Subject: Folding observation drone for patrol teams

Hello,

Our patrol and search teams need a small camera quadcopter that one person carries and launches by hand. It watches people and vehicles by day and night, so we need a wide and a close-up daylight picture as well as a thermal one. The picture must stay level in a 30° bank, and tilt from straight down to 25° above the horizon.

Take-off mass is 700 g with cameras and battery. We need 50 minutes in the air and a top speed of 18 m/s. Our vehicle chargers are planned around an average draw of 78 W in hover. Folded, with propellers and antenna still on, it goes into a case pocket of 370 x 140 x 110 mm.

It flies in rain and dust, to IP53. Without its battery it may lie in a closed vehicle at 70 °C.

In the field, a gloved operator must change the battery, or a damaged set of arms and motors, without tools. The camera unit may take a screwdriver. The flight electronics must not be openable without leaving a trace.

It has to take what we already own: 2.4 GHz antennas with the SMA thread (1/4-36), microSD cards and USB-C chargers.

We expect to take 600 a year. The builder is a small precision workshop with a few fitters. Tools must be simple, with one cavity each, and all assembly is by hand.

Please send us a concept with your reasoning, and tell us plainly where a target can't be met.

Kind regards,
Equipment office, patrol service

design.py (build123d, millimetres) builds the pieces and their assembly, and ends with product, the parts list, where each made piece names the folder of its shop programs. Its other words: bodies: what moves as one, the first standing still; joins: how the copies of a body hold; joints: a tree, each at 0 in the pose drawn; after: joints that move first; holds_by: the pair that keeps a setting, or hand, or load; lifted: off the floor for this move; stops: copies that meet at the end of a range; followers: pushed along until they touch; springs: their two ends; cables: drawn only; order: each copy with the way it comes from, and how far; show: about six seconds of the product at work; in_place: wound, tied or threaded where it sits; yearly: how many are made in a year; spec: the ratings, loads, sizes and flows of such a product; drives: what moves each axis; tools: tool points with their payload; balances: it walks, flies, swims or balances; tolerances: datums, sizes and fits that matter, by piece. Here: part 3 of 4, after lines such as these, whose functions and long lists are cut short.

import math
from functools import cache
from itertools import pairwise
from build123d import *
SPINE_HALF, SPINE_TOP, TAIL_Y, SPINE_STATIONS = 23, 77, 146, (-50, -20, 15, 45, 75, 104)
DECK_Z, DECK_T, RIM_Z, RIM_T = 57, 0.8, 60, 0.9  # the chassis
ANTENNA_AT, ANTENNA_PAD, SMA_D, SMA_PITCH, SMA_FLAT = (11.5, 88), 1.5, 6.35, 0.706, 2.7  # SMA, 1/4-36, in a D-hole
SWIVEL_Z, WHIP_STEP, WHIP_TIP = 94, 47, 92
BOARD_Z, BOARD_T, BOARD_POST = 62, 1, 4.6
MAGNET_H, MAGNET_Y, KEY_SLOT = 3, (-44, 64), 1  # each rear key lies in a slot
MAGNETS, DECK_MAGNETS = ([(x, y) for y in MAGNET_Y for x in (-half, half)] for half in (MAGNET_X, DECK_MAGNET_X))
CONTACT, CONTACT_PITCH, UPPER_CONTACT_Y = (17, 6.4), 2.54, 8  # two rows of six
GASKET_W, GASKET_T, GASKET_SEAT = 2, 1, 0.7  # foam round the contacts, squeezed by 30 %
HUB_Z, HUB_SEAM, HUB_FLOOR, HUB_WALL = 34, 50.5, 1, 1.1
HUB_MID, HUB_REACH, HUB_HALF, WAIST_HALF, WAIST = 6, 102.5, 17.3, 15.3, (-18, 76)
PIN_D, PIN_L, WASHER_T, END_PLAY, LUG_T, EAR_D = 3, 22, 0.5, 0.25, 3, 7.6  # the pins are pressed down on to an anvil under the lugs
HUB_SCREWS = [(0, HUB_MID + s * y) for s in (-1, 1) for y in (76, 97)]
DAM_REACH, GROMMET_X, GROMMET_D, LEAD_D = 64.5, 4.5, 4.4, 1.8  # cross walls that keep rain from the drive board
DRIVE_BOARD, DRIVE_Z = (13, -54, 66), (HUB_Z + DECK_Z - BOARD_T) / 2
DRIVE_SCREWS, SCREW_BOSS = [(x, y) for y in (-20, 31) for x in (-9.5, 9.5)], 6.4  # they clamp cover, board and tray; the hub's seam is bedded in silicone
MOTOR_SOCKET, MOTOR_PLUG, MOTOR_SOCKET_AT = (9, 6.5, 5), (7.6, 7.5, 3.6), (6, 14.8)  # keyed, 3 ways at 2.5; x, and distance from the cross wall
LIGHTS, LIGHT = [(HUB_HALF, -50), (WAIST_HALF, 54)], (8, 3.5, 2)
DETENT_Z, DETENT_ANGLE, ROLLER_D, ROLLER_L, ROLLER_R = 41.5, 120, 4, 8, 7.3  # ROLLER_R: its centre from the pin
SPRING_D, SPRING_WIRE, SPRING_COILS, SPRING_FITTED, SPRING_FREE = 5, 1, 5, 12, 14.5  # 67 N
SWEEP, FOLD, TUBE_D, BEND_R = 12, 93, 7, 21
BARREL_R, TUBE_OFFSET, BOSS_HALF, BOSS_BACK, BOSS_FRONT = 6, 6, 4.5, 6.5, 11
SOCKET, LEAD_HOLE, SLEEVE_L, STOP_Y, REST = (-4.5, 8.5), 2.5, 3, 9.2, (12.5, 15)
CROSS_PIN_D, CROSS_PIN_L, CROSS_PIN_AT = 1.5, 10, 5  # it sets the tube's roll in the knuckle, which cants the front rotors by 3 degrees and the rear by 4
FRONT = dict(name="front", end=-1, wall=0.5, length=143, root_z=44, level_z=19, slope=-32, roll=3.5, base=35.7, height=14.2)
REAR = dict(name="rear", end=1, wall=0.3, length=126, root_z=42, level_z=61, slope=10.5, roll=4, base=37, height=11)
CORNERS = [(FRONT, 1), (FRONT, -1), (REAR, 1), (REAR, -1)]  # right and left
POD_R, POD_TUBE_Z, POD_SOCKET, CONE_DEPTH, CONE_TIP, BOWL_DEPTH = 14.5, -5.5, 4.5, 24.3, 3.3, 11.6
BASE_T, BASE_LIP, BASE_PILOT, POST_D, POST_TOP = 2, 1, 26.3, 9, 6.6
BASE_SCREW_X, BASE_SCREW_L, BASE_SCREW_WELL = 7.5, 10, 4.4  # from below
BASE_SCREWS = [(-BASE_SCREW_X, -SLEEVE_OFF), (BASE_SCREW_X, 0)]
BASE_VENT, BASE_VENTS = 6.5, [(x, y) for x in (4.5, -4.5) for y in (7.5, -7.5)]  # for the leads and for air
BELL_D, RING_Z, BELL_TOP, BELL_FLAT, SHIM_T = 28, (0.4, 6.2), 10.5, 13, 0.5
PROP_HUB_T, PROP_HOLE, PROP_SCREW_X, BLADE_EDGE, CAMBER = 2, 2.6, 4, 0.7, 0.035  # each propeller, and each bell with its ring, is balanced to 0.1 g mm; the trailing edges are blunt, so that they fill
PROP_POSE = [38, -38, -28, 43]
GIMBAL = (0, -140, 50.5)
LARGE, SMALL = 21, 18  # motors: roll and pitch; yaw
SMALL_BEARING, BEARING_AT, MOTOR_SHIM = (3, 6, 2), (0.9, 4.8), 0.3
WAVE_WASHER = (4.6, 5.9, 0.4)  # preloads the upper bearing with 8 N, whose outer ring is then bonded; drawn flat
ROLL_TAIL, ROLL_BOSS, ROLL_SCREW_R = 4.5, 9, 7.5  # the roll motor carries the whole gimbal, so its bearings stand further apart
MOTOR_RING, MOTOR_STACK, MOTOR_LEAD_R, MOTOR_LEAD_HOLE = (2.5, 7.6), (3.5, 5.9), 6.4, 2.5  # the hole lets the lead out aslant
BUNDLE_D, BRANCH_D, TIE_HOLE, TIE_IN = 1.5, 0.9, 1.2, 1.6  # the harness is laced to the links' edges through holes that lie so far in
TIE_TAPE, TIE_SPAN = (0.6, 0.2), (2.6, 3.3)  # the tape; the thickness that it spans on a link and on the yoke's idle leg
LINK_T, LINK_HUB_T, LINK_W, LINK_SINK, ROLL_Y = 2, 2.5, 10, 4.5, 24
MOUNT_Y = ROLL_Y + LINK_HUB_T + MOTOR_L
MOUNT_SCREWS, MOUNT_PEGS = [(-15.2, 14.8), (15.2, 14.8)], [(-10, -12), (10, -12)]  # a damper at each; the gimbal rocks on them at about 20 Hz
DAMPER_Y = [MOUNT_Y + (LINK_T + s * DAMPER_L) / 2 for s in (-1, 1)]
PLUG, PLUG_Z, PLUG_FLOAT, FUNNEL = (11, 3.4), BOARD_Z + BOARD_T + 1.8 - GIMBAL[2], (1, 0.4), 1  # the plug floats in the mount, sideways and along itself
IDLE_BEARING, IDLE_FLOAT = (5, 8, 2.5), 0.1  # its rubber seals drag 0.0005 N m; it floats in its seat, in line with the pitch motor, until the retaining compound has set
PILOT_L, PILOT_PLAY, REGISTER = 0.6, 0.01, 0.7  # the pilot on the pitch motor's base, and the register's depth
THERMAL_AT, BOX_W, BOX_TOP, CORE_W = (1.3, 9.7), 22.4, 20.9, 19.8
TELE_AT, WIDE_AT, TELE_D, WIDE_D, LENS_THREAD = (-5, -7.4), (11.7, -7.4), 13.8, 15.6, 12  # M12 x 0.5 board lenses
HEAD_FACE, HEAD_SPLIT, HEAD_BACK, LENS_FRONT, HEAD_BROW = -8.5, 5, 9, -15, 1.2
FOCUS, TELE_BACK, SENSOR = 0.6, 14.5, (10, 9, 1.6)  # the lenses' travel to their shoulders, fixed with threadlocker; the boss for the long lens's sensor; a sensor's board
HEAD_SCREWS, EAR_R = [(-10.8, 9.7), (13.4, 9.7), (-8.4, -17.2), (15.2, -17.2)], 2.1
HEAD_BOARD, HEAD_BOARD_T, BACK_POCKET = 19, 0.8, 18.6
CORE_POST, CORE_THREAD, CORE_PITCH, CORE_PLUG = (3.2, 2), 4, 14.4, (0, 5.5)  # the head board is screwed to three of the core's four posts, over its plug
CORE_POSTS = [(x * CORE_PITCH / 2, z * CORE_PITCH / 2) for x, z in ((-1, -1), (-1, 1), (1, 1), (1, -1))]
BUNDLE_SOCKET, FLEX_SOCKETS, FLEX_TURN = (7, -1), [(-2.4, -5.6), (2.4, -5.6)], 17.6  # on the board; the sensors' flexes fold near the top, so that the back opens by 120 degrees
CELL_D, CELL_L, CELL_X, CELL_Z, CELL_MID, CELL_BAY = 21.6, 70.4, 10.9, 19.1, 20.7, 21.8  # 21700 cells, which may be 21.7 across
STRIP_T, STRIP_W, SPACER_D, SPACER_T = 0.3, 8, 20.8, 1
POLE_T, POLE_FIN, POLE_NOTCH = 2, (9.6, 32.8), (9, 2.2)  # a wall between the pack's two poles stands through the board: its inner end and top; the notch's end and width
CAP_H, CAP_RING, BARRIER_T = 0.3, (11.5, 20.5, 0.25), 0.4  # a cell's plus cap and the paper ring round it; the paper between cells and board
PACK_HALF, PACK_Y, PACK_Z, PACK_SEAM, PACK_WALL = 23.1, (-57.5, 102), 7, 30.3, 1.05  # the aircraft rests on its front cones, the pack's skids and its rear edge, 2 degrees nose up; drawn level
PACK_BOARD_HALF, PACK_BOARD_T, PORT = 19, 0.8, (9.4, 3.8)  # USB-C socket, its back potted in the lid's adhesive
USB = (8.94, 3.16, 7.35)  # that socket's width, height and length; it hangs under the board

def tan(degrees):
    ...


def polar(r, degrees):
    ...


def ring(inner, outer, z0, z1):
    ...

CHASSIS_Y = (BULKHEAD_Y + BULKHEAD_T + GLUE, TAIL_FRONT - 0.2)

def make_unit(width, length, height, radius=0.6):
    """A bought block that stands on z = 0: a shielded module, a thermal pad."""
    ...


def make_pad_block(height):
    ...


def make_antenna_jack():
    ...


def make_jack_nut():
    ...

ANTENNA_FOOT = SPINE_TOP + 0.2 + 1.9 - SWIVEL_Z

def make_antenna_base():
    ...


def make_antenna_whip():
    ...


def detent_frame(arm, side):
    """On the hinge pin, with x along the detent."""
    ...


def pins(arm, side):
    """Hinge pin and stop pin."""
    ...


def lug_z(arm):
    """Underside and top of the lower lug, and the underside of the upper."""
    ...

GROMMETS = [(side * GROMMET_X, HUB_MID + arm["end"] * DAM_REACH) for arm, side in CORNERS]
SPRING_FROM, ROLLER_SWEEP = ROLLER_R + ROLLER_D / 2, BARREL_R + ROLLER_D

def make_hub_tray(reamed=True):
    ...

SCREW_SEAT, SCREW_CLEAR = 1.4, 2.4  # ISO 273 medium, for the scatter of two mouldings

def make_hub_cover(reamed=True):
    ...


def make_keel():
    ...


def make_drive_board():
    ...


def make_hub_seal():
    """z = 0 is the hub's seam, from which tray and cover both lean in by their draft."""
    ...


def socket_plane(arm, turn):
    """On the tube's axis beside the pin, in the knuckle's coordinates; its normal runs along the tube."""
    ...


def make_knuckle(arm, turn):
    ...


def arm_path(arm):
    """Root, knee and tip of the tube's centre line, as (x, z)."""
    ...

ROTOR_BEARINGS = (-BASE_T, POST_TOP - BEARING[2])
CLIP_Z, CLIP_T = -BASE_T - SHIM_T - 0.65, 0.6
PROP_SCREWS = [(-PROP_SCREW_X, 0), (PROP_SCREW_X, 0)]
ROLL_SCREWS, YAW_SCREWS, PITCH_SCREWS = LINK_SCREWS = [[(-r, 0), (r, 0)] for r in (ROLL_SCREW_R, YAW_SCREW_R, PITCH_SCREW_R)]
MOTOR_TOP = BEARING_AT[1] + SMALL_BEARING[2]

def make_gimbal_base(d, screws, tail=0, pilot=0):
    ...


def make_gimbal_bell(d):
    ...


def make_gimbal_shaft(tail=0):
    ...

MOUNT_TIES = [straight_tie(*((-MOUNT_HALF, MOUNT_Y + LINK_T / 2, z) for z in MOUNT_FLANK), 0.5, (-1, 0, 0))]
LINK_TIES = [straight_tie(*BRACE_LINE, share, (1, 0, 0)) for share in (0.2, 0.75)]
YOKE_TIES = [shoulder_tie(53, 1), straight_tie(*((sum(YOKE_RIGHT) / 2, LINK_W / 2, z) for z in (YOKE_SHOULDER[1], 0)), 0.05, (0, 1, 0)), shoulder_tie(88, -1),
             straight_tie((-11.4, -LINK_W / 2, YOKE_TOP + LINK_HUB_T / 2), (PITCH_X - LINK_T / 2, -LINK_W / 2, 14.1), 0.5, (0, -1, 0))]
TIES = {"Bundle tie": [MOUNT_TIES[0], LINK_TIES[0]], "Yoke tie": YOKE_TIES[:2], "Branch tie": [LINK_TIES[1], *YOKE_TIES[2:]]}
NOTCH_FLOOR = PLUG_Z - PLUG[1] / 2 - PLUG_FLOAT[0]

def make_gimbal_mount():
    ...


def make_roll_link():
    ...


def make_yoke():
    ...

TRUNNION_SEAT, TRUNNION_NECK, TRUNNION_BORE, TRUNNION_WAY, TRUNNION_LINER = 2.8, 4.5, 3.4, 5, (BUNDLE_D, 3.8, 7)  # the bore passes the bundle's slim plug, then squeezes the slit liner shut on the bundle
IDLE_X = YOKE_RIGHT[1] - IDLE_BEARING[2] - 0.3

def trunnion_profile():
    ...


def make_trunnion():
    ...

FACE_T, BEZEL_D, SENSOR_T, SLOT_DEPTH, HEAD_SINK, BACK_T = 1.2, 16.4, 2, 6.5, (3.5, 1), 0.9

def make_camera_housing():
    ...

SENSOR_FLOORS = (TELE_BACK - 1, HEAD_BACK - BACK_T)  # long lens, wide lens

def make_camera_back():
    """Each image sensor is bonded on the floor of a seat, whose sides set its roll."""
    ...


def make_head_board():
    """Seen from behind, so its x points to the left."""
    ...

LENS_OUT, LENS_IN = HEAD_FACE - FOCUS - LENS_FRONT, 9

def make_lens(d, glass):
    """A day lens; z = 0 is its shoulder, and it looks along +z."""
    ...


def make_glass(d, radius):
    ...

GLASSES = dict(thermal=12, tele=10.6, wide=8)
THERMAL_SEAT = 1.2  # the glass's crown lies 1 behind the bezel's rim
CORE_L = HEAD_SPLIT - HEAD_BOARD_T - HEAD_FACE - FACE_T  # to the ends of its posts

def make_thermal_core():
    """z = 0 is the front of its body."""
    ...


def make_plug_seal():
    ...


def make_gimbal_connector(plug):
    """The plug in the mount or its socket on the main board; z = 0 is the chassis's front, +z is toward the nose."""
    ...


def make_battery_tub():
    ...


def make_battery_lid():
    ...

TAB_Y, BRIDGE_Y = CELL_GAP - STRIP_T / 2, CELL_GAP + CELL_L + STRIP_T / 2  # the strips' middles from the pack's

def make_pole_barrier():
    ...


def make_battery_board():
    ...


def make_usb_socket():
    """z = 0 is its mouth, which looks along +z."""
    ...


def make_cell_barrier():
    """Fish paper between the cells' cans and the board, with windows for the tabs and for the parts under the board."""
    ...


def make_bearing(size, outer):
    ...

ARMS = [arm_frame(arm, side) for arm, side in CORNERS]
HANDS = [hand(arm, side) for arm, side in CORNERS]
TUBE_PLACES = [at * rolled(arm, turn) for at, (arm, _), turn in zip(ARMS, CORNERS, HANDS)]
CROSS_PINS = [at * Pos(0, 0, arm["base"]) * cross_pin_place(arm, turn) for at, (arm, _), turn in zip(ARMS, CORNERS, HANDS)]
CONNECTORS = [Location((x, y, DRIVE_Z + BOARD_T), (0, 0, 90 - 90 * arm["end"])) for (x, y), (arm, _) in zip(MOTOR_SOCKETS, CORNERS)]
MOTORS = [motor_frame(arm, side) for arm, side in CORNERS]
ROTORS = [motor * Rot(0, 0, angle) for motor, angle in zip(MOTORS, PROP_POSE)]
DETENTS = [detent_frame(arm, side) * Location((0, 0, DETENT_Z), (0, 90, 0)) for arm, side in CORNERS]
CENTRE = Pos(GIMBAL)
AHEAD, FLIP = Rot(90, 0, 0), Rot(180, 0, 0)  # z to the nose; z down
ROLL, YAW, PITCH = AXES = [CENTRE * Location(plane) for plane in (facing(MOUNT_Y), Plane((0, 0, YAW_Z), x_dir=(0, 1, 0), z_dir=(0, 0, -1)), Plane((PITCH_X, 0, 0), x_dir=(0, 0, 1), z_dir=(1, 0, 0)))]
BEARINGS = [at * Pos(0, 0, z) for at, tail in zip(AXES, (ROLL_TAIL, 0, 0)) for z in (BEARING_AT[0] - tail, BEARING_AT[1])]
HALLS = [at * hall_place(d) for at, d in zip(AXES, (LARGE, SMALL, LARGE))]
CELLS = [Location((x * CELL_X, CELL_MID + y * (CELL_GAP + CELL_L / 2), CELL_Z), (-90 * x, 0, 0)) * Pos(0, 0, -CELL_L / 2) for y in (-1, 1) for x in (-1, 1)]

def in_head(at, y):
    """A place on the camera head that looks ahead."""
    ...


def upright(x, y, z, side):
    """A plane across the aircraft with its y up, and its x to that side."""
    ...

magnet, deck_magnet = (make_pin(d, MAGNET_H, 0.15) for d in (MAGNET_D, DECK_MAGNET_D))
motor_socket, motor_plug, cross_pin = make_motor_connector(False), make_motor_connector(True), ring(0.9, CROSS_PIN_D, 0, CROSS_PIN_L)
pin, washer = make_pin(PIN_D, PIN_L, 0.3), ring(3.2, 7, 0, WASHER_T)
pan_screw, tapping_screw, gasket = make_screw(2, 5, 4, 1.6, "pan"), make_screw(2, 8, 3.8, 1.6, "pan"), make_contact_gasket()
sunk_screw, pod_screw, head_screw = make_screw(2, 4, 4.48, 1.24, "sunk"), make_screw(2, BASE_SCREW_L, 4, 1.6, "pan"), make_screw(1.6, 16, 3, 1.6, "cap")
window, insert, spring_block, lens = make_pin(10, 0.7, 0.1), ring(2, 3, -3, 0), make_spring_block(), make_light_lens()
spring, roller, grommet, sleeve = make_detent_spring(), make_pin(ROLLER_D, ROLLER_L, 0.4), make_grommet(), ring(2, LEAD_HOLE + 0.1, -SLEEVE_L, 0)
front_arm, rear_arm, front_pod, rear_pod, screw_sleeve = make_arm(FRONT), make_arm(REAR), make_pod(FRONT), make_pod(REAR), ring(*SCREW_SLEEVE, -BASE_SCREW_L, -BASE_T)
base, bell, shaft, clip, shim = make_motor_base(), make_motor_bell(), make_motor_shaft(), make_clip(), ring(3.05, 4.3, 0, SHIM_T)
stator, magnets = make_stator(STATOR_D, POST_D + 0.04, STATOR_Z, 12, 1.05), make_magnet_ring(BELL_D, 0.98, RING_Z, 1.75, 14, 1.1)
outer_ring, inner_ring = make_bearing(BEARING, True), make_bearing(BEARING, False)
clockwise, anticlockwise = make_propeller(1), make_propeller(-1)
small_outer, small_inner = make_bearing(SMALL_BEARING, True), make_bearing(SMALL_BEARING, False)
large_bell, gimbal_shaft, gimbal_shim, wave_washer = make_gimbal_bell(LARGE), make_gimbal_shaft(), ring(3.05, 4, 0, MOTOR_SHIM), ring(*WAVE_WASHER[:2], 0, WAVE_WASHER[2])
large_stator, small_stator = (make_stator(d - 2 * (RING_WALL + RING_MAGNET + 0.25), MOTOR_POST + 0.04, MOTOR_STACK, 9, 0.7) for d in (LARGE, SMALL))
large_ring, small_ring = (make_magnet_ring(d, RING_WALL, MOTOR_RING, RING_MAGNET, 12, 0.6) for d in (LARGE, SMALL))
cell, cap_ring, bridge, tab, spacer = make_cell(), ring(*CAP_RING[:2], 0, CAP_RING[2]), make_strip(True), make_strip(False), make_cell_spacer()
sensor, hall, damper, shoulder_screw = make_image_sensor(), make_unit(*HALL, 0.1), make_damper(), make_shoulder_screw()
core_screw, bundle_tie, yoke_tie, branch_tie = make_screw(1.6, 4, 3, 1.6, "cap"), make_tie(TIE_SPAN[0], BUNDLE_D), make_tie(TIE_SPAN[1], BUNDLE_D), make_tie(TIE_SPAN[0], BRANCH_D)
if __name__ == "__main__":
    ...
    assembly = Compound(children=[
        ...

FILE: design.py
        Pos(*ANTENNA_AT, SPINE_TOP + 0.2 - ANTENNA_PAD) * make_antenna_jack(),  # Antenna jack-1
        Pos(*ANTENNA_AT, SPINE_TOP + 0.2) * make_jack_nut(),  # Jack nut-1
        Pos(*ANTENNA_AT, SWIVEL_Z) * make_antenna_base(),  # Antenna base-1
        Pos(*ANTENNA_AT, SWIVEL_Z) * make_antenna_whip(),  # Antenna whip-1
        *[Pos(x, y, z) * deck_magnet for z in (DECK_Z, DECK_Z - MAGNET_H) for x, y in DECK_MAGNETS],  # Deck magnet
        *[Pos(x, y, z) * magnet for z in (HUB_Z, HUB_Z - MAGNET_H) for x, y in MAGNETS],  # Magnet

        Location() * make_hub_tray(),  # Hub tray-1
        Location() * make_hub_cover(),  # Hub cover-1
        Location() * make_keel(),  # Keel-1
        Pos(WAIST_HALF, sum(WAIST) / 2, HUB_SEAM) * make_hub_seal(),  # Hub seal-1
        *[Pos(x, y, HUB_SEAM + SCREW_SEAT) * tapping_screw for x, y in HUB_SCREWS],  # Hub screw
        Pos(0, 0, DRIVE_Z) * make_drive_board(),  # Drive board-1
        *[Pos(x, y, DRIVE_Z + BOARD_T + SCREW_SEAT) * tapping_screw for x, y in DRIVE_SCREWS],  # Tapping screw
        *[at * motor_socket for at in CONNECTORS],  # Motor socket
        *[at * motor_plug for at in CONNECTORS],  # Motor plug
        Pos(0, UPPER_CONTACT_Y, DRIVE_Z + BOARD_T) * spring_block,  # Spring contacts-1
        Pos(0, CELL_MID, DRIVE_Z) * FLIP * spring_block,  # Spring contacts-2
        Pos(0, UPPER_CONTACT_Y, DECK_Z - GASKET_SEAT) * gasket,  # Contact gasket-1
        Pos(0, CELL_MID, HUB_Z + GASKET_SEAT) * FLIP * gasket,  # Contact gasket-2
        *[Location(Plane((s * (half - 1.3), y, HUB_SEAM), x_dir=(0, s, 0), z_dir=(s, 0, 0))) * lens for half, y in LIGHTS for s in (1, -1)],  # Light lens
        *[Pos(x, y, HUB_SEAM) * AHEAD * grommet for x, y in GROMMETS],  # Grommet
        *[Pos(*pins(arm, side)[0], lug_z(arm)[0]) * pin for arm, side in CORNERS],  # Hinge pin
        *[Pos(*pins(arm, side)[1], lug_z(arm)[0]) * pin for arm, side in CORNERS],  # Stop pin
        *[Pos(*pins(arm, side)[0], arm["base"] + z) * washer for arm, side in CORNERS for z in (-WASHER_T, arm["height"])],  # Thrust washer

        *[at * Pos(0, 0, SPRING_FROM) * spring for at in DETENTS],  # Detent spring
        *[detent_frame(arm, side) * Pos(ROLLER_R, 0, DETENT_Z - ROLLER_L / 2) * roller for arm, side in CORNERS],  # Detent roller

        ARMS[0] * Pos(0, 0, FRONT["base"]) * make_knuckle(FRONT, HANDS[0]),  # Right front knuckle-1
        ARMS[1] * Pos(0, 0, FRONT["base"]) * make_knuckle(FRONT, HANDS[1]),  # Left front knuckle-1
        ARMS[2] * Pos(0, 0, REAR["base"]) * make_knuckle(REAR, HANDS[2]),  # Right rear knuckle-1
        ARMS[3] * Pos(0, 0, REAR["base"]) * make_knuckle(REAR, HANDS[3]),  # Left rear knuckle-1
        *[at * front_arm for at in TUBE_PLACES[:2]],  # Front arm
        *[at * rear_arm for at in TUBE_PLACES[2:]],  # Rear arm
        *[at * cross_pin for at in CROSS_PINS],  # Cross pin
        *[ARMS[k] * Pos(0, 0, arm["base"]) * Location(socket_plane(arm, HANDS[k]).offset(SOCKET[0])) * sleeve for k, (arm, _) in enumerate(CORNERS)],  # Lead sleeve
        *[at * front_pod for at in MOTORS[:2]],  # Front pod
        *[at * rear_pod for at in MOTORS[2:]],  # Rear pod
        *[at * Pos(*BASE_SCREWS[0]) * screw_sleeve for at in MOTORS],  # Screw sleeve
        *[at * base for at in MOTORS],  # Motor base
        *[at * Pos(x, y, -BASE_SCREW_L) * FLIP * pod_screw for at in MOTORS for x, y in BASE_SCREWS],  # Pod screw
        *[at * stator for at in MOTORS],  # Motor stator
        *[at * Pos(0, 0, z) * outer_ring for at in MOTORS for z in ROTOR_BEARINGS],  # Rotor bearing outer ring
        *[at * Pos(0, 0, z) * inner_ring for at in ROTORS for z in ROTOR_BEARINGS],  # Rotor bearing inner ring
        *[at * shaft for at in ROTORS],  # Motor shaft
        *[at * Pos(0, 0, z) * shim for at in ROTORS for z in (-BASE_T - SHIM_T, POST_TOP)],  # Rotor shim
        *[at * Pos(0, 0, CLIP_Z + 0.03) * clip for at in ROTORS],  # Shaft clip
        *[at * bell for at in ROTORS],  # Motor bell
        *[at * magnets for at in ROTORS],  # Motor magnet ring
        *[ROTORS[k] * Pos(0, 0, BELL_TOP) * clockwise for k in (0, 3)],  # Clockwise propeller
        *[ROTORS[k] * Pos(0, 0, BELL_TOP) * anticlockwise for k in (1, 2)],  # Anticlockwise propeller
        *[at * Pos(x, y, BELL_TOP + PROP_HUB_T) * pan_screw for at in ROTORS for x, y in PROP_SCREWS],  # Propeller screw

        CENTRE * make_gimbal_mount(),  # Gimbal mount-1
        in_head((0, PLUG_Z), CHASSIS_Y[0] - GIMBAL[1]) * make_gimbal_connector(True),  # Gimbal plug-1
        in_head((0, PLUG_Z), CHASSIS_Y[0] - GIMBAL[1]) * make_plug_seal(),  # Plug seal-1
        CENTRE * Pos(0, MOUNT_Y + LINK_T / 2, NOTCH_FLOOR) * make_unit(7, LINK_T, PLUG_FLOAT[0], 0.1),  # Plug cushion-1
        *[in_head(at, MOUNT_Y + LINK_T / 2) * damper for at in MOUNT_SCREWS + MOUNT_PEGS],  # Damper
        *[in_head(at, DAMPER_Y[1]) * shoulder_screw for at in MOUNT_SCREWS],  # Mount screw
        CENTRE * make_roll_link(),  # Roll link-1
        CENTRE * make_yoke(),  # Yoke-1
        ROLL * make_gimbal_base(LARGE, ROLL_SCREWS, ROLL_TAIL),  # Roll gimbal base-1
        PITCH * make_gimbal_base(LARGE, PITCH_SCREWS, pilot=PILOT_L),  # Large gimbal base-1
        *[at * large_stator for at in (ROLL, PITCH)],  # Large gimbal stator
        *[at * large_ring for at in (ROLL, PITCH)],  # Large gimbal magnet ring
        *[at * large_bell for at in (ROLL, PITCH)],  # Large gimbal bell
        YAW * make_gimbal_base(SMALL, YAW_SCREWS),  # Small gimbal base-1
        YAW * small_stator,  # Small gimbal stator-1
        YAW * small_ring,  # Small gimbal magnet ring-1
        YAW * make_gimbal_bell(SMALL),  # Small gimbal bell-1
        HALLS[0] * hall,  # Roll sensor-1
        HALLS[1] * hall,  # Yaw sensor-1
        HALLS[2] * hall,  # Pitch sensor-1
        ROLL * make_gimbal_shaft(ROLL_TAIL),  # Roll gimbal shaft-1
        *[at * gimbal_shaft for at in (YAW, PITCH)],  # Gimbal shaft
        *[at * Pos(0, 0, MOTOR_TOP) * gimbal_shim for at in AXES],  # Gimbal shim
        *[at * Pos(0, 0, BEARING_AT[1] - WAVE_WASHER[2]) * wave_washer for at in AXES],  # Wave washer
        *[at * small_outer for at in BEARINGS],  # Gimbal bearing outer ring
        *[at * small_inner for at in BEARINGS],  # Gimbal bearing inner ring
        *[at * Pos(x, y, -LINK_T) * FLIP * sunk_screw for at, places in zip(AXES, LINK_SCREWS) for x, y in places],  # Link screw
        CENTRE * Location((IDLE_X, 0, 0), (0, 90, 0)) * make_bearing(IDLE_BEARING, True),  # Idle bearing outer ring-1
        CENTRE * Location((IDLE_X, 0, 0), (0, 90, 0)) * make_bearing(IDLE_BEARING, False),  # Idle bearing inner ring-1
        CENTRE * Rot(0, 90, 0) * make_trunnion(),  # Trunnion-1
        CENTRE * Location((trunnion_profile()[-1][1], 0, 0), (0, -90, 0)) * ring(*TRUNNION_LINER[:2], 0, TRUNNION_LINER[2]),  # Cable liner-1
        CENTRE * make_camera_housing(),  # Camera housing-1
        CENTRE * make_camera_back(),  # Camera back-1
        *[in_head(at, HEAD_FACE + HEAD_SINK[1]) * head_screw for at in HEAD_SCREWS[:2]],  # Head screw
        *[in_head(at, HEAD_FACE + HEAD_SINK[1]) * head_screw for at in HEAD_SCREWS[2:]],  # Lower head screw
        in_head(THERMAL_AT, HEAD_FACE + FACE_T) * make_thermal_core(),  # Thermal core-1
        in_head(THERMAL_AT, HEAD_FACE + FACE_T - THERMAL_SEAT) * make_glass(GLASSES["thermal"], 18),  # Thermal glass-1
        in_head(TELE_AT, HEAD_FACE - FOCUS) * make_lens(TELE_D, GLASSES["tele"]),  # Telephoto lens-1
        in_head(TELE_AT, LENS_FRONT + 3) * make_glass(GLASSES["tele"], 13),  # Telephoto glass-1
        in_head(WIDE_AT, HEAD_FACE - FOCUS) * make_lens(WIDE_D, GLASSES["wide"]),  # Wide lens-1
        in_head(WIDE_AT, LENS_FRONT + 3) * make_glass(GLASSES["wide"], 8.8),  # Wide glass-1
        *[in_head(at, y) * sensor for at, y in zip((TELE_AT, WIDE_AT), SENSOR_FLOORS)],  # Image sensor
        CENTRE * upright(THERMAL_AT[0], HEAD_SPLIT - HEAD_BOARD_T, THERMAL_AT[1], -1) * make_head_board(),  # Head board-1
        *[in_head(THERMAL_AT, HEAD_SPLIT) * Pos(x, z) * FLIP * core_screw for x, z in CORE_POSTS[:3]],  # Core screw
        *[CENTRE * Location(at) * bundle_tie for at in TIES["Bundle tie"]],  # Bundle tie
        *[CENTRE * Location(at) * yoke_tie for at in TIES["Yoke tie"]],  # Yoke tie
        *[CENTRE * Location(at) * branch_tie for at in TIES["Branch tie"]],  # Branch tie

        Location() * make_battery_tub(),  # Battery tub-1
        Location() * make_battery_lid(),  # Battery lid-1
        *[at * cell for at in CELLS],  # Cell
        *[at * Pos(0, 0, CELL_L - CAP_H) * cap_ring for at in CELLS],  # Cell ring
        *[upright(0, CELL_MID + y * BRIDGE_Y, CELL_Z, 1) * bridge for y in (-1, 1)],  # Bridge strip
        *[upright(x * CELL_X, CELL_MID + y * TAB_Y, CELL_Z, x) * tab for y in (-1, 1) for x in (-1, 1)],  # Cell tab
        *[upright(x * CELL_X, CELL_MID + y * (POLE_T + SPACER_T) / 2, CELL_Z, x) * spacer for y in (-1, 1) for x in (-1, 1)],  # Cell spacer
        upright(0, CELL_MID, CELL_Z, 1) * make_pole_barrier(),  # Pole barrier-1
        Pos(0, 0, PACK_SEAM - BARRIER_T) * make_cell_barrier(),  # Cell barrier-1
        Pos(0, 0, PACK_SEAM) * make_battery_board(),  # Battery board-1
        upright(0, PACK_Y[1] - 0.2, PACK_SEAM - USB[1] / 2, -1) * make_usb_socket(),  # USB socket-1
        Pos(0, CELL_MID, PACK_SEAM + PACK_BOARD_T) * make_pad_block(HUB_Z - PACK_SEAM - PACK_BOARD_T),  # Battery contacts-1
    ])


# ---------------------------------------------------------------- the product
def each(name, *numbers):
    return [f"{name}-{n}" for n in numbers]


def share(name, k, count):
    """The copies that belong to arm or axis k, which has count of them."""
    return each(name, *range(k * count + 1, (k + 1) * count + 1))


def point(at, *p):
    return [round(v, 3) for v in (at * Pos(*p)).position]


def way(at, *v):
    return [round(b - a, 5) for a, b in zip(at.position, (at * Pos(Vector(*v).normalized())).position)]


def made(folder, material, finish, **more):
    return {"folder": folder, "material": material, "finish": finish, **more}


def bought(name, finish=None, grams=None, **more):
    return {"bought": name, **({"finish": finish} if finish else {}), **({"grams": grams} if grams else {}), **more}


def thread(male, d, pitch, z0, z1):
    return {"male": male, "d": d, "pitch": pitch, "from": [0, 0, z0], "to": [0, 0, z1]}


def put(copies, way_in=None, travel=15):
    return {"put": [copies] if isinstance(copies, str) else copies, **({"from": list(way_in), "travel": travel} if way_in else {})}


def group(name, *steps):
    return {"group": name, "steps": list(steps)}


UP, DOWN, FORE, AFT, LEFT, RIGHT = (0, 0, 1), (0, 0, -1), (0, -1, 0), (0, 1, 0), (-1, 0, 0), (1, 0, 0)
ALU, ALU_HARD, STAINLESS, SHAFT_STEEL, NYLON, BLEND = "aluminium 6061-T6", "aluminium 7075-T6", "stainless steel 303", "stainless steel 420", "PA6-GF30", "PC-ABS"
BLACK, SLATE, POD_GREY, HUB_GREY, PALE = "#121316 anodised aluminium", "#2b323d anodised aluminium", "#858c96 plastic", "#5d636c plastic", "#aab3bf plastic"
ROTOR_MOTOR = "frameless brushless outrunner motor 2203, 12 slots, 14 poles, 1100 rpm/V, 16.8 V 6 A"
LARGE_MOTOR, SMALL_MOTOR = (f"frameless brushless gimbal motor {d} x 5, 9 slots, 12 poles, 5 V 0.5 A" for d in (LARGE, SMALL))
SEALED_PLUG = "keyed micro-coaxial plug, 44 ways, with its O-ring"
NAMES = ["right front", "left front", "right rear", "left rear"]
KNUCKLES = [f"{name.capitalize()} knuckle-1" for name in NAMES]
TUBES, PODS = each("Front arm", 1, 2) + each("Rear arm", 1, 2), each("Front pod", 1, 2) + each("Rear pod", 1, 2)
PROPELLERS = ["Clockwise propeller-1", "Anticlockwise propeller-1", "Anticlockwise propeller-2", "Clockwise propeller-2"]
GIMBAL_PARTS = [{"base": base, "shaft": shaft, "sensor": f"{axis} sensor-1", **{part: f"{size} gimbal {part}-{n}" for part in ("stator", "magnet ring", "bell")}} for axis, size, n, base, shaft in (
    ("Roll", "Large", 1, "Roll gimbal base-1", "Roll gimbal shaft-1"), ("Yaw", "Small", 1, "Small gimbal base-1", "Gimbal shaft-1"), ("Pitch", "Large", 2, "Large gimbal base-1", "Gimbal shaft-2"))]
GIMBAL_LINKS = ["Gimbal mount-1", "Roll link-1", "Yoke-1", "Camera housing-1"]
GIMBAL_AXES, GIMBAL_BODIES = ["roll", "yaw", "pitch"], ["frame", "roll link", "yoke", "camera head"]
TIED = {"Gimbal mount-1": ["Bundle tie-1"], "Roll link-1": ["Bundle tie-2", "Branch tie-1"], "Yoke-1": [*each("Yoke tie", 1, 2), *each("Branch tie", 2, 3)]}
HEAD_FIXINGS = each("Head screw", 1, 2) + each("Lower head screw", 1, 2)
OPTICS = [("Thermal core-1", "Thermal glass-1"), ("Telephoto lens-1", "Telephoto glass-1"), ("Wide lens-1", "Wide glass-1")]


def gimbal_fixed(k):
    return [*(GIMBAL_PARTS[k][part] for part in ("base", "stator", "sensor")), f"Wave washer-{k + 1}", *share("Gimbal bearing outer ring", k, 2), *share("Link screw", k, 2)]


def gimbal_turning(k):
    return [*(GIMBAL_PARTS[k][part] for part in ("bell", "magnet ring", "shaft")), f"Gimbal shim-{k + 1}", *share("Gimbal bearing inner ring", k, 2)]


def arm_joins(k):
    n = k + 1
    return [[TUBES[k], KNUCKLES[k], "glue"], [f"Cross pin-{n}", KNUCKLES[k], "press"], [f"Lead sleeve-{n}", KNUCKLES[k], "press"], [TUBES[k], PODS[k], "glue"], [f"Screw sleeve-{n}", PODS[k], "glue"],
            [f"Motor stator-{n}", f"Motor base-{n}", "glue"], [f"Motor magnet ring-{n}", f"Motor bell-{n}", "glue"], [f"Motor shaft-{n}", f"Motor bell-{n}", "press"], [f"Shaft clip-{n}", f"Motor shaft-{n}", "snap"],
            [f"Hinge pin-{n}", "Hub tray-1", "press"], [f"Stop pin-{n}", "Hub tray-1", "press"], [f"Light lens-{n}", "Hub cover-1", "glue"],
            [f"Motor socket-{n}", "Drive board-1", "solder"], [f"Motor plug-{n}", f"Motor socket-{n}", "press"],
            *[[race, f"Motor {seat}-{n}", "glue"] for side, seat in (("outer", "base"), ("inner", "shaft")) for race in share(f"Rotor bearing {side} ring", k, 2)]]


def gimbal_joins(k):
    part = GIMBAL_PARTS[k]
    return [*[[copy, part["base"], "glue"] for copy in (part["stator"], part["sensor"], *share("Gimbal bearing outer ring", k, 2))], [part["magnet ring"], part["bell"], "glue"],
            [part["shaft"], part["bell"], "press"], [part["bell"], GIMBAL_LINKS[k + 1], "press"], *[[race, part["shaft"], "press"] for race in share("Gimbal bearing inner ring", k, 2)]]


def arm_steps(k):
    """The motor is finished on the bench, its shaft pressed into the bell on an anvil; its lead is drawn through the tube, past sleeve and pin, as it is set on the pod."""
    n, (arm, _), name = k + 1, CORNERS[k], NAMES[k]
    up, down = way(MOTORS[k], *UP), way(MOTORS[k], *DOWN)
    lower, upper = zip(share("Rotor bearing outer ring", k, 2), share("Rotor bearing inner ring", k, 2))
    along, drop = polar(-1, arm["slope"])
    back = way(ARMS[k], along, 0, drop)
    return [group(f"{name} bell", put(f"Motor bell-{n}"), put(f"Motor shaft-{n}", down, 8), put(f"Motor magnet ring-{n}", down, 5), put(f"Rotor shim-{2 * n}", down, 14)),
            group(f"{name} motor", put(f"Motor base-{n}"), put(list(lower), down, 5), put(list(upper), up, 5), put(f"Motor stator-{n}", up, 8), put(f"@{name} bell", up),
                  put(f"Rotor shim-{2 * n - 1}", down, 4), put(f"Shaft clip-{n}", way(ROTORS[k], *LEFT), 20)),
            group(f"{name} arm", put(TUBES[k]), put(KNUCKLES[k], back, 20), put(f"Cross pin-{n}", way(CROSS_PINS[k], *DOWN), 12), put(f"Lead sleeve-{n}", back, 8),
                  put(PODS[k], way(MOTORS[k], *RIGHT), 15), put(f"Screw sleeve-{n}", up, 10), put(f"@{name} motor", up, 10), put(share("Pod screw", k, 2), down, 25))]


def gimbal_steps(k):
    """Bearings and bell are pressed on with the shaft's head on an anvil, so that no force passes through the balls."""
    part, name, out, back = GIMBAL_PARTS[k], GIMBAL_AXES[k], way(AXES[k], *UP), way(AXES[k], *DOWN)
    first, second = zip(share("Gimbal bearing outer ring", k, 2), share("Gimbal bearing inner ring", k, 2))
    return [group(f"{name} rotor", put(part["bell"]), put(part["magnet ring"], back, 5)), group(f"{name} spindle", put(part["shaft"]), put(list(first), out, 16)),
            group(f"{name} motor", put(part["base"]), put(part["sensor"], out, 6), put(part["stator"], out, 8), put(f"@{name} spindle", back, 16), put(f"Wave washer-{k + 1}", out, 8),
                  put(list(second), out, 8), put(f"Gimbal shim-{k + 1}", out, 6), put(f"@{name} rotor", out, 12))]


def lead(d, finish, *stations):
    """A cable through stations of (body, frame, place, heading)."""
    return {"d": d, "finish": finish, "through": [[body, point(at, *p), way(at, *v)] for body, at, p, v in stations]}


# Loops of the motor leads at the hinges: x, distance from the grommet and z, with the heading. They give what folding takes, and leave an easy bend round the folded knuckle
FRONT_LOOP = [((6.2, 9.2, 47.9), (-0.1, 1, -0.7)), ((0.5, 14.6, 44), (-1.2, 0.2, -0.1)), ((-5.1, 16.6, 46), (-1, 1, 0.8)), ((-6.2, 21.3, 48.7), (0.3, 1, 0.4)), ((0.3, 26.1, 50), RIGHT)]
REAR_LOOP = [((5.9, 7.7, 51.4), (0.1, 0.7, 0.2)), ((-0.6, 17.1, 53.7), (-1.5, 0.6, -0.2)), ((-6.8, 20.8, 45.5), (0.1, 0.2, -0.8)), ((-0.8, 24.3, 39.4), (1.1, 0.4, -0.1))]


def motor_lead(k):
    """Three phases from the plug through the grommet, round the hinge and down the tube, past pin and sleeve, to the windings."""
    (arm, side), name = CORNERS[k], f"{NAMES[k]} arm"
    end, (x, y), here, beside = arm["end"], GROMMETS[k], Location(), 1.8
    slope, knee = (polar(1, arm["slope"])[0], 0, polar(1, arm["slope"])[1]), arm_path(arm)[1]
    lap, socket = BEND_R * tan(abs(arm["slope"]) / 2), lambda s, rise=0: (s * slope[0] - rise * slope[2], 0, arm["root_z"] + s * slope[2] + rise * slope[0])
    in_tube = [(socket(-BOSS_BACK / slope[0]), slope), (socket(SOCKET[0] + 0.5), slope), (socket(CROSS_PIN_AT, 1.8), slope), ((knee[0] - lap * slope[0], 0, knee[1] - lap * slope[2]), slope),
               ((knee[0] + lap, 0, knee[1]), RIGHT), ((arm["length"] - BASE_SCREW_X, beside, arm["level_z"]), RIGHT)]
    over = side * (LEAD_D + 0.2) / 2  # past their first stations the two leads cross, one over the other
    loop = [((side * a, y + end * b, z + (over if n else 0)), (side * da, end * db, dz)) for n, ((a, b, z), (da, db, dz)) in enumerate(FRONT_LOOP if arm is FRONT else REAR_LOOP)]
    return lead(LEAD_D, "black rubber", ("frame", CONNECTORS[k], (0, MOTOR_SOCKET[1], MOTOR_SOCKET[2] / 2), AFT), ("frame", here, (x, y - end * 1.8, HUB_SEAM), (0, end, 0)),
                ("frame", here, (x, y + end * 1.8, HUB_SEAM), (0, end, 0)), *(("frame", here, p, v) for p, v in loop), *((name, TUBE_PLACES[k], p, v) for p, v in in_tube),
                (name, MOTORS[k], (-3.6, beside, POD_TUBE_Z), (1, 0.1, -0.05)), (name, MOTORS[k], (1.4, 4.2, -5.9), (0.75, 0.62, 0.05)),
                (name, MOTORS[k], (4.1, 6.9, -3.6), (0.3, 0.4, 0.85)), (name, MOTORS[k], (*BASE_VENTS[0], 0.5), UP))


def in_gimbal(*stations):
    return [(GIMBAL_BODIES[n], CENTRE, p, v) for n, p, v in stations]


def in_fuselage(*stations):
    return [("frame", Location(), p, v) for p, v in stations]


def tied(n, at, d=BUNDLE_D):
    """The station of a cable in a tie."""
    return n, tuple(at.from_local_coords((d / 2, 0, 0))), tuple(at.z_dir)


def motor_branch(k, *stations):
    """A gimbal motor's phases and its sensor's cores, which end in the hole of its base; those of yaw and pitch lie aslant in it, close to their links."""
    ends = [((1, -0.3), (-0.8, 0, 0.6)), ((-0.2, MOTOR_STACK[0] - 0.7), UP)] if k else [((0, z), UP) for z in (-0.2, MOTOR_STACK[0] - 0.7)]
    return lead(BRANCH_D, "black rubber", *in_gimbal(*stations), *((GIMBAL_BODIES[k], AXES[k], (x, MOTOR_LEAD_R, z), v) for (x, z), v in ends))


def sensor_flex(at, floor, socket):
    """Up the floor of the back, and folded down again to its socket."""
    x, z, y, rear = THERMAL_AT[0] + socket[0], THERMAL_AT[1] + socket[1], HEAD_SPLIT + 1, SENSOR_FLOORS[1] - 0.3
    rise = [(3, (at[0], floor - 1.4, at[1] + 3.7), FORE)] if floor > rear + 1 else []
    return lead(0.15, "copper", *in_gimbal(*rise, (3, (at[0], rear - 0.4, at[1] + SENSOR[1] / 2 + len(rise)), UP), (3, (x, rear, z), UP), (3, (x, rear, FLEX_TURN - 1), UP),
                                           (3, (x, (y + rear) / 2, FLEX_TURN), FORE), (3, (x, y, FLEX_TURN - 1), DOWN), (3, (x, y, z), DOWN)))


# Each axis has its slack between two fixed points: a turn that hangs under the roll motor, a bow behind the yaw motor, and a bow from the yoke's leg into the trunnion's seal, which twists
ROLL_TURN = [(0, (-12.7, 33.4, -6.5), (0, -0.65, -0.75)), (0, (-8.8, 30.3, -12), (0.75, -0.15, -0.6)), (0, (0, 30.3, -15.2), RIGHT), (1, (15, 29.8, 0), UP), (1, (10.4, 27.6, 11.4), (-0.6, -0.35, 0.75))]
YAW_BOW = [(1, (7.4, 15, 29.3), (0.5, -0.85, 0.1))]
PITCH_BOW = [(2, (25.6, 7.3, 6.9), (0.8, -0.15, -0.6)), (2, (28.1, 2.4, 1.5), (-0.4, -0.75, -0.5)), (3, (24, 0, 0), LEFT)]
BUNDLE = [(0, (-3.5, 33.9, PLUG_Z), (-0.5, -1, -0.2)), (0, (-9.6, 30.6, 11), (-0.85, 0.2, -0.5)), (0, (-12.6, 34, 5), (0.15, 0.4, -0.9)), tied(0, MOUNT_TIES[0]), *ROLL_TURN, tied(1, LINK_TIES[0]),
          *YAW_BOW, tied(2, YOKE_TIES[0]), tied(2, YOKE_TIES[1]), *PITCH_BOW, (3, (17, 0, 0), LEFT), (3, (12.4, 3.4, 0.15), (-0.35, 0.9, 0.05)), (3, (9.6, 6.6, 2.2), (-0.6, 0.2, 0.75)),
          (3, (THERMAL_AT[0] + BUNDLE_SOCKET[0], HEAD_SPLIT + 1.5, THERMAL_AT[1] + BUNDLE_SOCKET[1] - 2.4), UP)]
TO_LINK, TO_YOKE = (BUNDLE[:BUNDLE.index(tied(n, at)) + 1] for n, at in ((1, LINK_TIES[0]), (2, YOKE_TIES[0])))
ALIGNED = {f"{name} rotor": -angle for name, angle in zip(NAMES, PROP_POSE)}  # each propeller along its arm


def spun(turns, aligned=False):
    return {f"{name} rotor": -turn * 360 * turns - angle * aligned for name, turn, angle in zip(NAMES, HANDS, PROP_POSE)}


product = {
    "name": "Folding ISR camera quadcopter",
    "yearly": 600,
    "pieces": {
        "Upper shell": made("upper_shell", BLEND, "#b4bac3 paint"),
        "Hood liner": made("hood_liner", BLEND, "#0d0e11 plastic"),
        "Chassis": made("chassis", ALU, BLACK),
        "Tail cover": made("tail_cover", BLEND, "#2a2c30 plastic"),
        "Button": made("button", "silicone", "#9aa0a8 plastic"),
        "Card cover": made("card_cover", "silicone", "#7c828a plastic"),
        "Main board": made("main_board", "FR4", "green plastic"),
        "Tail board": made("tail_board", "FR4", "green plastic"),
        "Hub tray": made("hub_tray", NYLON, HUB_GREY),
        "Hub cover": made("hub_cover", NYLON, HUB_GREY),
        "Keel": made("keel", BLEND, PALE),
        "Drive board": made("drive_board", "FR4", "green plastic"),
        "Light lens": made("light_lens", "acrylic", "#8e1626 plastic"),  # a flat window that does not focus
        "Contact gasket": made("contact_gasket", "foam", "black foam"),
        "Detent spring": made("detent_spring", "stainless steel 304", "stainless steel"),
        **{copy[:-2]: made(copy[:-2].lower().replace(" ", "_"), ALU_HARD, "#4b5058 anodised aluminium") for copy in KNUCKLES},
        "Front arm": made("front_arm", "titanium grade 2", "titanium"),
        "Rear arm": made("rear_arm", "titanium grade 2", "titanium"),
        "Front pod": made("front_pod", NYLON, POD_GREY),
        "Rear pod": made("rear_pod", NYLON, "#26292e plastic"),
        "Motor base": made("motor_base", ALU, BLACK),
        "Motor bell": made("motor_bell", ALU, BLACK),
        "Motor shaft": made("motor_shaft", SHAFT_STEEL, "stainless steel"),
        "Clockwise propeller": made("clockwise_propeller", NYLON, "#33353b plastic"),
        "Anticlockwise propeller": made("anticlockwise_propeller", NYLON, "#33353b plastic"),
        "Gimbal mount": made("gimbal_mount", ALU, BLACK),
        "Roll link": made("roll_link", ALU, BLACK),
        "Yoke": made("yoke", ALU, SLATE),
        **{f"{size} gimbal {part}": made(f"{size.lower()}_gimbal_{part}", ALU, SLATE) for size in ("Large", "Small") for part in ("base", "bell")},
        "Roll gimbal base": made("roll_gimbal_base", ALU, SLATE),
        "Gimbal shaft": made("gimbal_shaft", SHAFT_STEEL, "stainless steel"),
        "Roll gimbal shaft": made("roll_gimbal_shaft", SHAFT_STEEL, "stainless steel"),
        "Trunnion": made("trunnion", STAINLESS, "stainless steel"),
        "Camera housing": made("camera_housing", ALU, SLATE),
        "Camera back": made("camera_back", ALU, SLATE),
        "Head board": made("head_board", "FR4", "green plastic"),
        "Battery tub": made("battery_tub", "PC-ABS V0", PALE),
        "Battery lid": made("battery_lid", "PC-ABS V0", "#2a2c30 plastic"),
        "Bridge strip": made("bridge_strip", "steel DC01", "nickel"),
        "Cell tab": made("cell_tab", "steel DC01", "nickel"),
        "Cell spacer": made("cell_spacer", "PC V0", "black plastic"),
        "Cell barrier": made("cell_barrier", "card", "card"),  # fish paper
        "Pole barrier": made("pole_barrier", "card", "card"),  # vulcanised fibre, which bears the soldering iron
        "Battery board": made("battery_board", "FR4", "green plastic"),

        "Cell": bought("lithium-ion cell 21700 3.6 V 5 Ah 25 A", "#3c7a5a paint", 69, material="steel DC01"),
        "Cell ring": bought("self-adhesive fish-paper ring for 21700, 11.5 x 20.5 x 0.25", "#4f7a6c paint", 0.06, material="card"),
        "Motor stator": bought(ROTOR_MOTOR, "copper", 6.3),
        "Motor magnet ring": bought(ROTOR_MOTOR, "#121316 paint", 6.4),
        "Large gimbal stator": bought(LARGE_MOTOR, "copper", 2.8),
        "Large gimbal magnet ring": bought(LARGE_MOTOR, "#4a5566 paint", 2.8),
        "Small gimbal stator": bought(SMALL_MOTOR, "copper", 1.9),
        "Small gimbal magnet ring": bought(SMALL_MOTOR, "#2b323d paint", 2.4),
        **{f"{axis} sensor": bought("dual linear Hall sensor 3.3 V on flex", "black plastic", 0.02) for axis in ("Roll", "Yaw", "Pitch")},
        "Wave washer": bought("wave spring washer 4.6 x 5.9, 0.8 free, 8 N at 0.4", "stainless steel", 0.01, material="stainless spring steel 301"),
        "Damper": bought("silicone gel grommet damper 3 x 6.2 x 6, 2 N/mm", "black rubber", 0.1, material="silicone"),
        "Plug cushion": bought("double-sided foam tape 7 x 2 x 1", "black foam", 0.003, material="foam"),
        **{f"Rotor bearing {race} ring": bought("BEARING 683") for race in ("outer", "inner")},
        **{f"Gimbal bearing {race} ring": bought("stainless ball bearing MR63 3 x 6 x 2", "stainless steel", 0.1) for race in ("outer", "inner")},
        **{f"Idle bearing {race} ring": bought("stainless ball bearing MR85-2RS 5 x 8 x 2.5", "stainless steel", 0.17) for race in ("outer", "inner")},
        "Thermal core": bought("thermal camera core 320 x 240, 24 degree lens, 3.3 V 0.3 W", "#1b1e24 paint", 8,
                               threads=[{**thread(False, 1.6, 0.35, 0, 0), "from": [x, y, -CORE_L], "to": [x, y, CORE_THREAD - CORE_L]} for x, y in CORE_POSTS]),
        "Telephoto lens": bought("board lens 25 mm f/2.4, M12 x 0.5", "#1b1e24 paint", 3.5, threads=[thread(True, LENS_THREAD, 0.5, 0, -LENS_IN)]),
        "Wide lens": bought("board lens 6 mm f/1.0, M12 x 0.5", "#1b1e24 paint", 4, threads=[thread(True, LENS_THREAD, 0.5, 0, -LENS_IN)]),
        "Thermal glass": bought("germanium front lens 12", "#10160e paint", 0.9, material="glass"),
        "Telephoto glass": bought("coated front lens 10.6", "#050507 paint", 0.3, material="glass"),
        "Wide glass": bought("coated front lens 8", "#160a10 paint", 0.2, material="glass"),
        "Image sensor": bought("image sensor module 3840 x 2160, two lanes of 1.8 Gbit/s, 3.3 V 0.3 W, on a flex with a 12-way plug", "black plastic", 0.5),
        "Computer": bought("video computer module 30 x 36, 5 V 3.5 W", "nickel", 7),
        "Radio": bought("radio module 2.4 GHz, 5 V 3 W", "nickel", 11),
        "Satellite receiver": bought("satellite receiver with patch antenna and compass, 3.3 V 0.15 W", "#c9b79a plastic", 6),
        "Flow camera": bought("optical flow camera module 3.3 V 0.05 W", "black plastic", 0.7),
        "Range finder": bought("laser range finder module 30 m, 3.3 V 0.3 W", "black plastic", 0.8),
        "Sensor window": bought("glass window 10 x 0.7", "clear", 0.14, material="glass"),
        "Vent membrane": bought("self-adhesive waterproof membrane vent 7, on a polyester backing", "white plastic", 0.01, material="PET"),
        "Thermal pad": bought("ultra-soft thermal gap pad 22 x 32 x 0.75, 3 W/m K", "#c98fa0 plastic", 1.2, material="silicone"),
        "Spring contacts": bought("spring-pin connector 2 x 6, 2.54 pitch, 7 A a pin", "black plastic", 1.8),
        "Fuselage contacts": bought("contact pad connector 2 x 6, 5 high, 7 A a pin", "black plastic", 1),
        "Battery contacts": bought("contact pad connector 2 x 6, 2.9 high, 7 A a pin", "black plastic", 0.7),
        "USB socket": bought("USB-C socket, 16 ways, 5 A", "nickel", 0.6),
        "Card socket": bought("push-push microSD socket 14 x 15 x 1.9", "nickel", 0.8),
        "Gimbal socket": bought("keyed micro-coaxial socket, 44 ways, floating by 0.5", "nickel", 0.7),
        "Gimbal plug": bought(SEALED_PLUG, "black plastic", 0.4),
        "Plug seal": bought(SEALED_PLUG, "black rubber", 0.02, material="rubber EPDM"),
        "Antenna jack": bought("sealed SMA bulkhead jack, right angle, with flat", "brass", 2.6, threads=[thread(True, SMA_D, SMA_PITCH, 0, 8.5)]),
        "Jack nut": bought("SMA nut 1/4-36", "brass", 0.35, threads=[thread(False, SMA_D, SMA_PITCH, 0, 1.8)]),
        "Antenna base": bought("swivel whip antenna 2.4 GHz with torque hinge, SMA", "black plastic", 2.5, threads=[thread(False, SMA_D, SMA_PITCH, ANTENNA_FOOT, ANTENNA_FOOT + 5.2)]),
        "Antenna whip": bought("swivel whip antenna 2.4 GHz with torque hinge, SMA", "black plastic", 3),

        "Grommet": bought("rubber grommet 1.8 x 4.8 x 1.2", "black rubber", 0.08, material="rubber EPDM"),
        "Hub seal": bought("numbered self-adhesive security seal 14 x 8 x 0.1, tears when lifted", "white plastic", 0.02),
        "Lead sleeve": bought("rubber cable sleeve 2 x 2.6 x 3", "black rubber", 0.01, material="rubber CR"),
        "Screw sleeve": bought("stainless spacer sleeve 2.1 x 2.5 x 8", "stainless steel", 0.09, material="stainless steel 304"),
        "Cable liner": bought("slit silicone cable seal 1.5 x 3.8 x 7", "black rubber", 0.08, material="silicone"),
        **{name: bought(f"polyester lacing tape {TIE_TAPE[0]} x {TIE_TAPE[1]}", "#8b9099 plastic", 0.005, material="PET", flexible=True) for name in TIES},
        "Magnet": bought("MAGNET 6x3"),
        "Deck magnet": bought("MAGNET 8x3"),
        "Cross pin": bought("spring pin ISO 8752 1.5 x 10, stainless", "stainless steel", 0.09),
        "Motor socket": bought("keyed wire-to-board header, 3 ways at 2.5, side entry, 7 A", "black plastic", 0.3),
        "Motor plug": bought("keyed crimp housing, 3 ways at 2.5, 7 A", "white plastic", 0.25),  # its contacts click in once the lead is threaded
        "Insert": bought("INSERT M2x3"),
        **{name: bought("knurled-end hinge pin 3 x 22, hardened stainless", "stainless steel", 1.2, material=SHAFT_STEEL) for name in ("Hinge pin", "Stop pin")},
        "Thrust washer": bought("NYLON M3"),
        "Detent roller": bought("ISO2338 4x8", "stainless steel"),
        "Shaft clip": bought("DIN6799 2.3", "stainless steel"),
        "Rotor shim": bought("shim ring 3 x 4.3 x 0.5", "stainless steel", 0.03),
        "Gimbal shim": bought("shim ring 3 x 4 x 0.3", "stainless steel", 0.015),
        # Screws that go into metal have a patch of threadlocker, which also seals the chassis's tapped holes; the patch is left out
        "Board screw": bought("ISO7045 M2x5", "stainless steel"),
        "Propeller screw": bought("ISO7045 M2x5", "blackened steel"),
        "Mount screw": bought("shoulder screw M2 x 3, shoulder 3 x 6", "blackened steel", 0.55, threads=[thread(True, 2, 0.4, 0, -3)]),
        "Link screw": bought("ISO10642 M2x4", "stainless steel"),
        "Head screw": bought("ISO4762 M1.6x16", "stainless steel"),
        "Core screw": bought("ISO4762 M1.6x4", "stainless steel"),
        "Lower head screw": bought("ISO4762 M1.6x16", "blackened steel"),
        **{name: bought("TAPPING 2x8", "stainless steel") for name in ("Tapping screw", "Hub screw")},
        "Pod screw": bought("ISO7045 M2x10", "blackened steel"),
    },
    "tolerances": {"together": [["Hub tray", "Hub cover"]]},
    "bodies": {
        "frame": ["Chassis-1"],
        **{f"{name} arm": [KNUCKLES[k], TUBES[k], PODS[k], *(f"{part}-{k + 1}" for part in ("Cross pin", "Lead sleeve", "Screw sleeve", "Motor base", "Motor stator")), *share("Pod screw", k, 2), *share("Rotor bearing outer ring", k, 2)]
           for k, name in enumerate(NAMES)},
        **{f"{name} rotor": [*(f"{part}-{k + 1}" for part in ("Motor bell", "Motor magnet ring", "Motor shaft", "Shaft clip")), PROPELLERS[k], *share("Rotor shim", k, 2),
                             *share("Propeller screw", k, 2), *share("Rotor bearing inner ring", k, 2)] for k, name in enumerate(NAMES)},
        **{f"{name} roller": [f"Detent roller-{k + 1}"] for k, name in enumerate(NAMES)},
        "roll link": ["Roll link-1", *TIED["Roll link-1"], *gimbal_turning(0), *gimbal_fixed(1)],
        "yoke": ["Yoke-1", *TIED["Yoke-1"], "Idle bearing outer ring-1", *gimbal_turning(1), *gimbal_fixed(2)],
        "camera head": ["Camera housing-1", "Camera back-1", "Head board-1", "Trunnion-1", "Cable liner-1", "Idle bearing inner ring-1", *HEAD_FIXINGS, *each("Core screw", 1, 2, 3), *each("Image sensor", 1, 2),
                        *(copy for pair in OPTICS for copy in pair), *gimbal_turning(2)],
        "whip": ["Antenna whip-1"],
    },
    "joins": [
        # The fuselage's seams are bonded and sealed with elastic polyurethane adhesive
        *[["Upper shell-1", copy, "glue"] for copy in ("Chassis-1", "Hood liner-1", "Tail cover-1")], ["Button-1", "Upper shell-1", "press"], ["Tail cover-1", "Chassis-1", "glue"], ["Hood liner-1", "Chassis-1", "glue"],
        ["Card cover-1", "Upper shell-1", "press"], *[[copy, "Tail cover-1", "glue"] for copy in (*each("Sensor window", 1, 2), "Vent membrane-1")],
        *[[copy, "Hood liner-1", "press"] for copy in each("Insert", 1, 2)],  # knurled inserts, melted in with a hot tip
        *[[copy, "Chassis-1", "glue"] for copy in each("Thermal pad", 1, 2)], *[[copy, "Main board-1", "solder"] for copy in ("Computer-1", "Fuselage contacts-1", "Gimbal socket-1")],
        *[[copy, "Tail board-1", "solder"] for copy in ("Satellite receiver-1", "Card socket-1", "Flow camera-1", "Range finder-1")],
        *[[copy, seat, "glue"] for name, seats in (("Deck magnet", ("Chassis-1", "Hub cover-1")), ("Magnet", ("Hub tray-1", "Battery lid-1"))) for k, seat in enumerate(seats) for copy in share(name, k, 4)],
        *[[f"{name}-{n}", f"{name}-{n + 4}", "magnet"] for name in ("Deck magnet", "Magnet") for n in (1, 2, 3, 4)],
        ["Hub cover-1", "Hub tray-1", "glue"],  # the silicone in the seam, which peels off for a repair
        ["Keel-1", "Hub tray-1", "glue"], ["Hub seal-1", "Hub tray-1", "glue"], ["Hub seal-1", "Hub cover-1", "glue"], ["Contact gasket-1", "Hub cover-1", "glue"], ["Contact gasket-2", "Hub tray-1", "glue"], *[[copy, "Drive board-1", "solder"] for copy in each("Spring contacts", 1, 2)],
        *[join for k in range(4) for join in arm_joins(k)], *[join for k in range(3) for join in gimbal_joins(k)],
        *[["Plug cushion-1", copy, "glue"] for copy in ("Gimbal mount-1", "Gimbal plug-1")], *[[copy, "Gimbal mount-1", "press"] for copy in each("Damper", 1, 2, 3, 4)],
        ["Idle bearing outer ring-1", "Yoke-1", "glue"], ["Idle bearing inner ring-1", "Trunnion-1", "glue"],
        ["Trunnion-1", "Camera housing-1", "glue"], ["Cable liner-1", "Trunnion-1", "press"], *[[*pair, "glue"] for pair in OPTICS], ["Thermal core-1", "Camera housing-1", "glue"],
        *[[copy, "Camera back-1", "glue"] for copy in each("Image sensor", 1, 2)],
        ["Camera back-1", "Camera housing-1", "glue"],  # a bead of silicone all round the seam, which the screws draw down to the metal; it peels off for a repair
        *[[tie, link, "tie"] for link, ties in TIED.items() for tie in ties],
        ["Battery lid-1", "Battery tub-1", "glue"], ["Battery contacts-1", "Battery board-1", "solder"], ["USB socket-1", "Battery board-1", "solder"], *[[copy, "Battery tub-1", "glue"] for copy in each("Cell", 1, 2, 3, 4)],
        *[[f"{strip}-{n}", f"Cell-{c}", "weld"] for c in (1, 2, 3, 4) for strip, n in (("Cell tab", c), ("Bridge strip", (c + 1) // 2))],
        *[[copy, "Battery board-1", "solder"] for copy in (*each("Cell tab", 1, 2, 3, 4), *each("Bridge strip", 1, 2))], *[[f"Cell spacer-{n}", f"Cell tab-{n}", "glue"] for n in (1, 2, 3, 4)],
        *[[f"Cell ring-{n}", f"Cell-{n}", "glue"] for n in (1, 2, 3, 4)], ["Cell barrier-1", "Battery board-1", "glue"], *[["Pole barrier-1", copy, "glue"] for copy in each("Cell spacer", 1, 2)],
    ],
    "joints": [
        *[{"name": f"{name} fold", "type": "hinge", "on": "frame", "moves": f"{name} arm", "at": point(ARMS[k], 0, 0, DETENT_Z), "axis": [0, 0, HANDS[k]], "range": [0, FOLD],
           "after": {f"{name} rotor": ALIGNED[f"{name} rotor"]}, "holds_by": [f"Detent roller-{k + 1}", KNUCKLES[k]], "lifted": True} for k, name in enumerate(NAMES)],
        *[{"name": f"{name} detent", "type": "slide", "on": "frame", "moves": f"{name} roller", "at": point(DETENTS[k], 0, 0, ROLLER_R), "axis": way(DETENTS[k], *UP), "range": [0, BARREL_R + ROLLER_D / 2 - ROLLER_R + 0.1]}
          for k, name in enumerate(NAMES)],
        *[{"name": f"{name} rotor", "type": "hinge", "on": f"{name} arm", "moves": f"{name} rotor", "at": point(MOTORS[k], 0, 0, 3), "axis": way(MOTORS[k], *UP)} for k, name in enumerate(NAMES)],
        *[{"name": name, "type": "hinge", "on": GIMBAL_BODIES[k], "moves": GIMBAL_BODIES[k + 1], "at": point(AXES[k], 0, 0, 4), "axis": axis, "range": limits}
          for k, (name, axis, limits) in enumerate(zip(GIMBAL_AXES, (FORE, UP, LEFT), ([-35, 35], [-20, 20], [-90, 30])))],
        {"name": "antenna", "type": "hinge", "on": "frame", "moves": "whip", "at": [*ANTENNA_AT, SWIVEL_Z], "axis": RIGHT, "range": [0, 90], "holds_by": ["Antenna base-1", "Antenna whip-1"]},
    ],
    "stops": [stop for k, name in enumerate(NAMES) for stop in ({"joint": f"{name} fold", "at": 0, "between": [KNUCKLES[k], f"Stop pin-{k + 1}"]},
                                                                {"joint": f"{name} fold", "at": FOLD, "between": [TUBES[k], "Hub tray-1"]})],
    "followers": [{"joint": f"{name} detent", "between": [f"Detent roller-{k + 1}", KNUCKLES[k]], "toward": -1} for k, name in enumerate(NAMES)],
    "springs": [{"copy": f"Detent spring-{k + 1}", "from": [f"{name} roller", point(DETENTS[k], 0, 0, SPRING_FROM)], "to": ["frame", point(DETENTS[k], 0, 0, SPRING_FROM + SPRING_FITTED)]}
                for k, name in enumerate(NAMES)],
    "drives": [
        *[{"joint": f"{name} rotor", "by": [f"Motor stator-{k + 1}", f"Motor magnet ring-{k + 1}"], "rated": 0.035, "peak": 0.052, "speed": 51600} for k, name in enumerate(NAMES)],
        *[{"joint": name, "by": [GIMBAL_PARTS[k]["stator"], GIMBAL_PARTS[k]["magnet ring"]], "rated": rated, "peak": 2 * rated, "speed": 100}
          for k, (name, rated) in enumerate(zip(GIMBAL_AXES, (0.007, 0.005, 0.007)))],
    ],
    "tools": [{"on": "Camera housing-1", "at": point(CENTRE, WIDE_AT[0], LENS_FRONT, WIDE_AT[1]), "payload_kg": 0}],  # the cameras are the payload
    "balances": True,
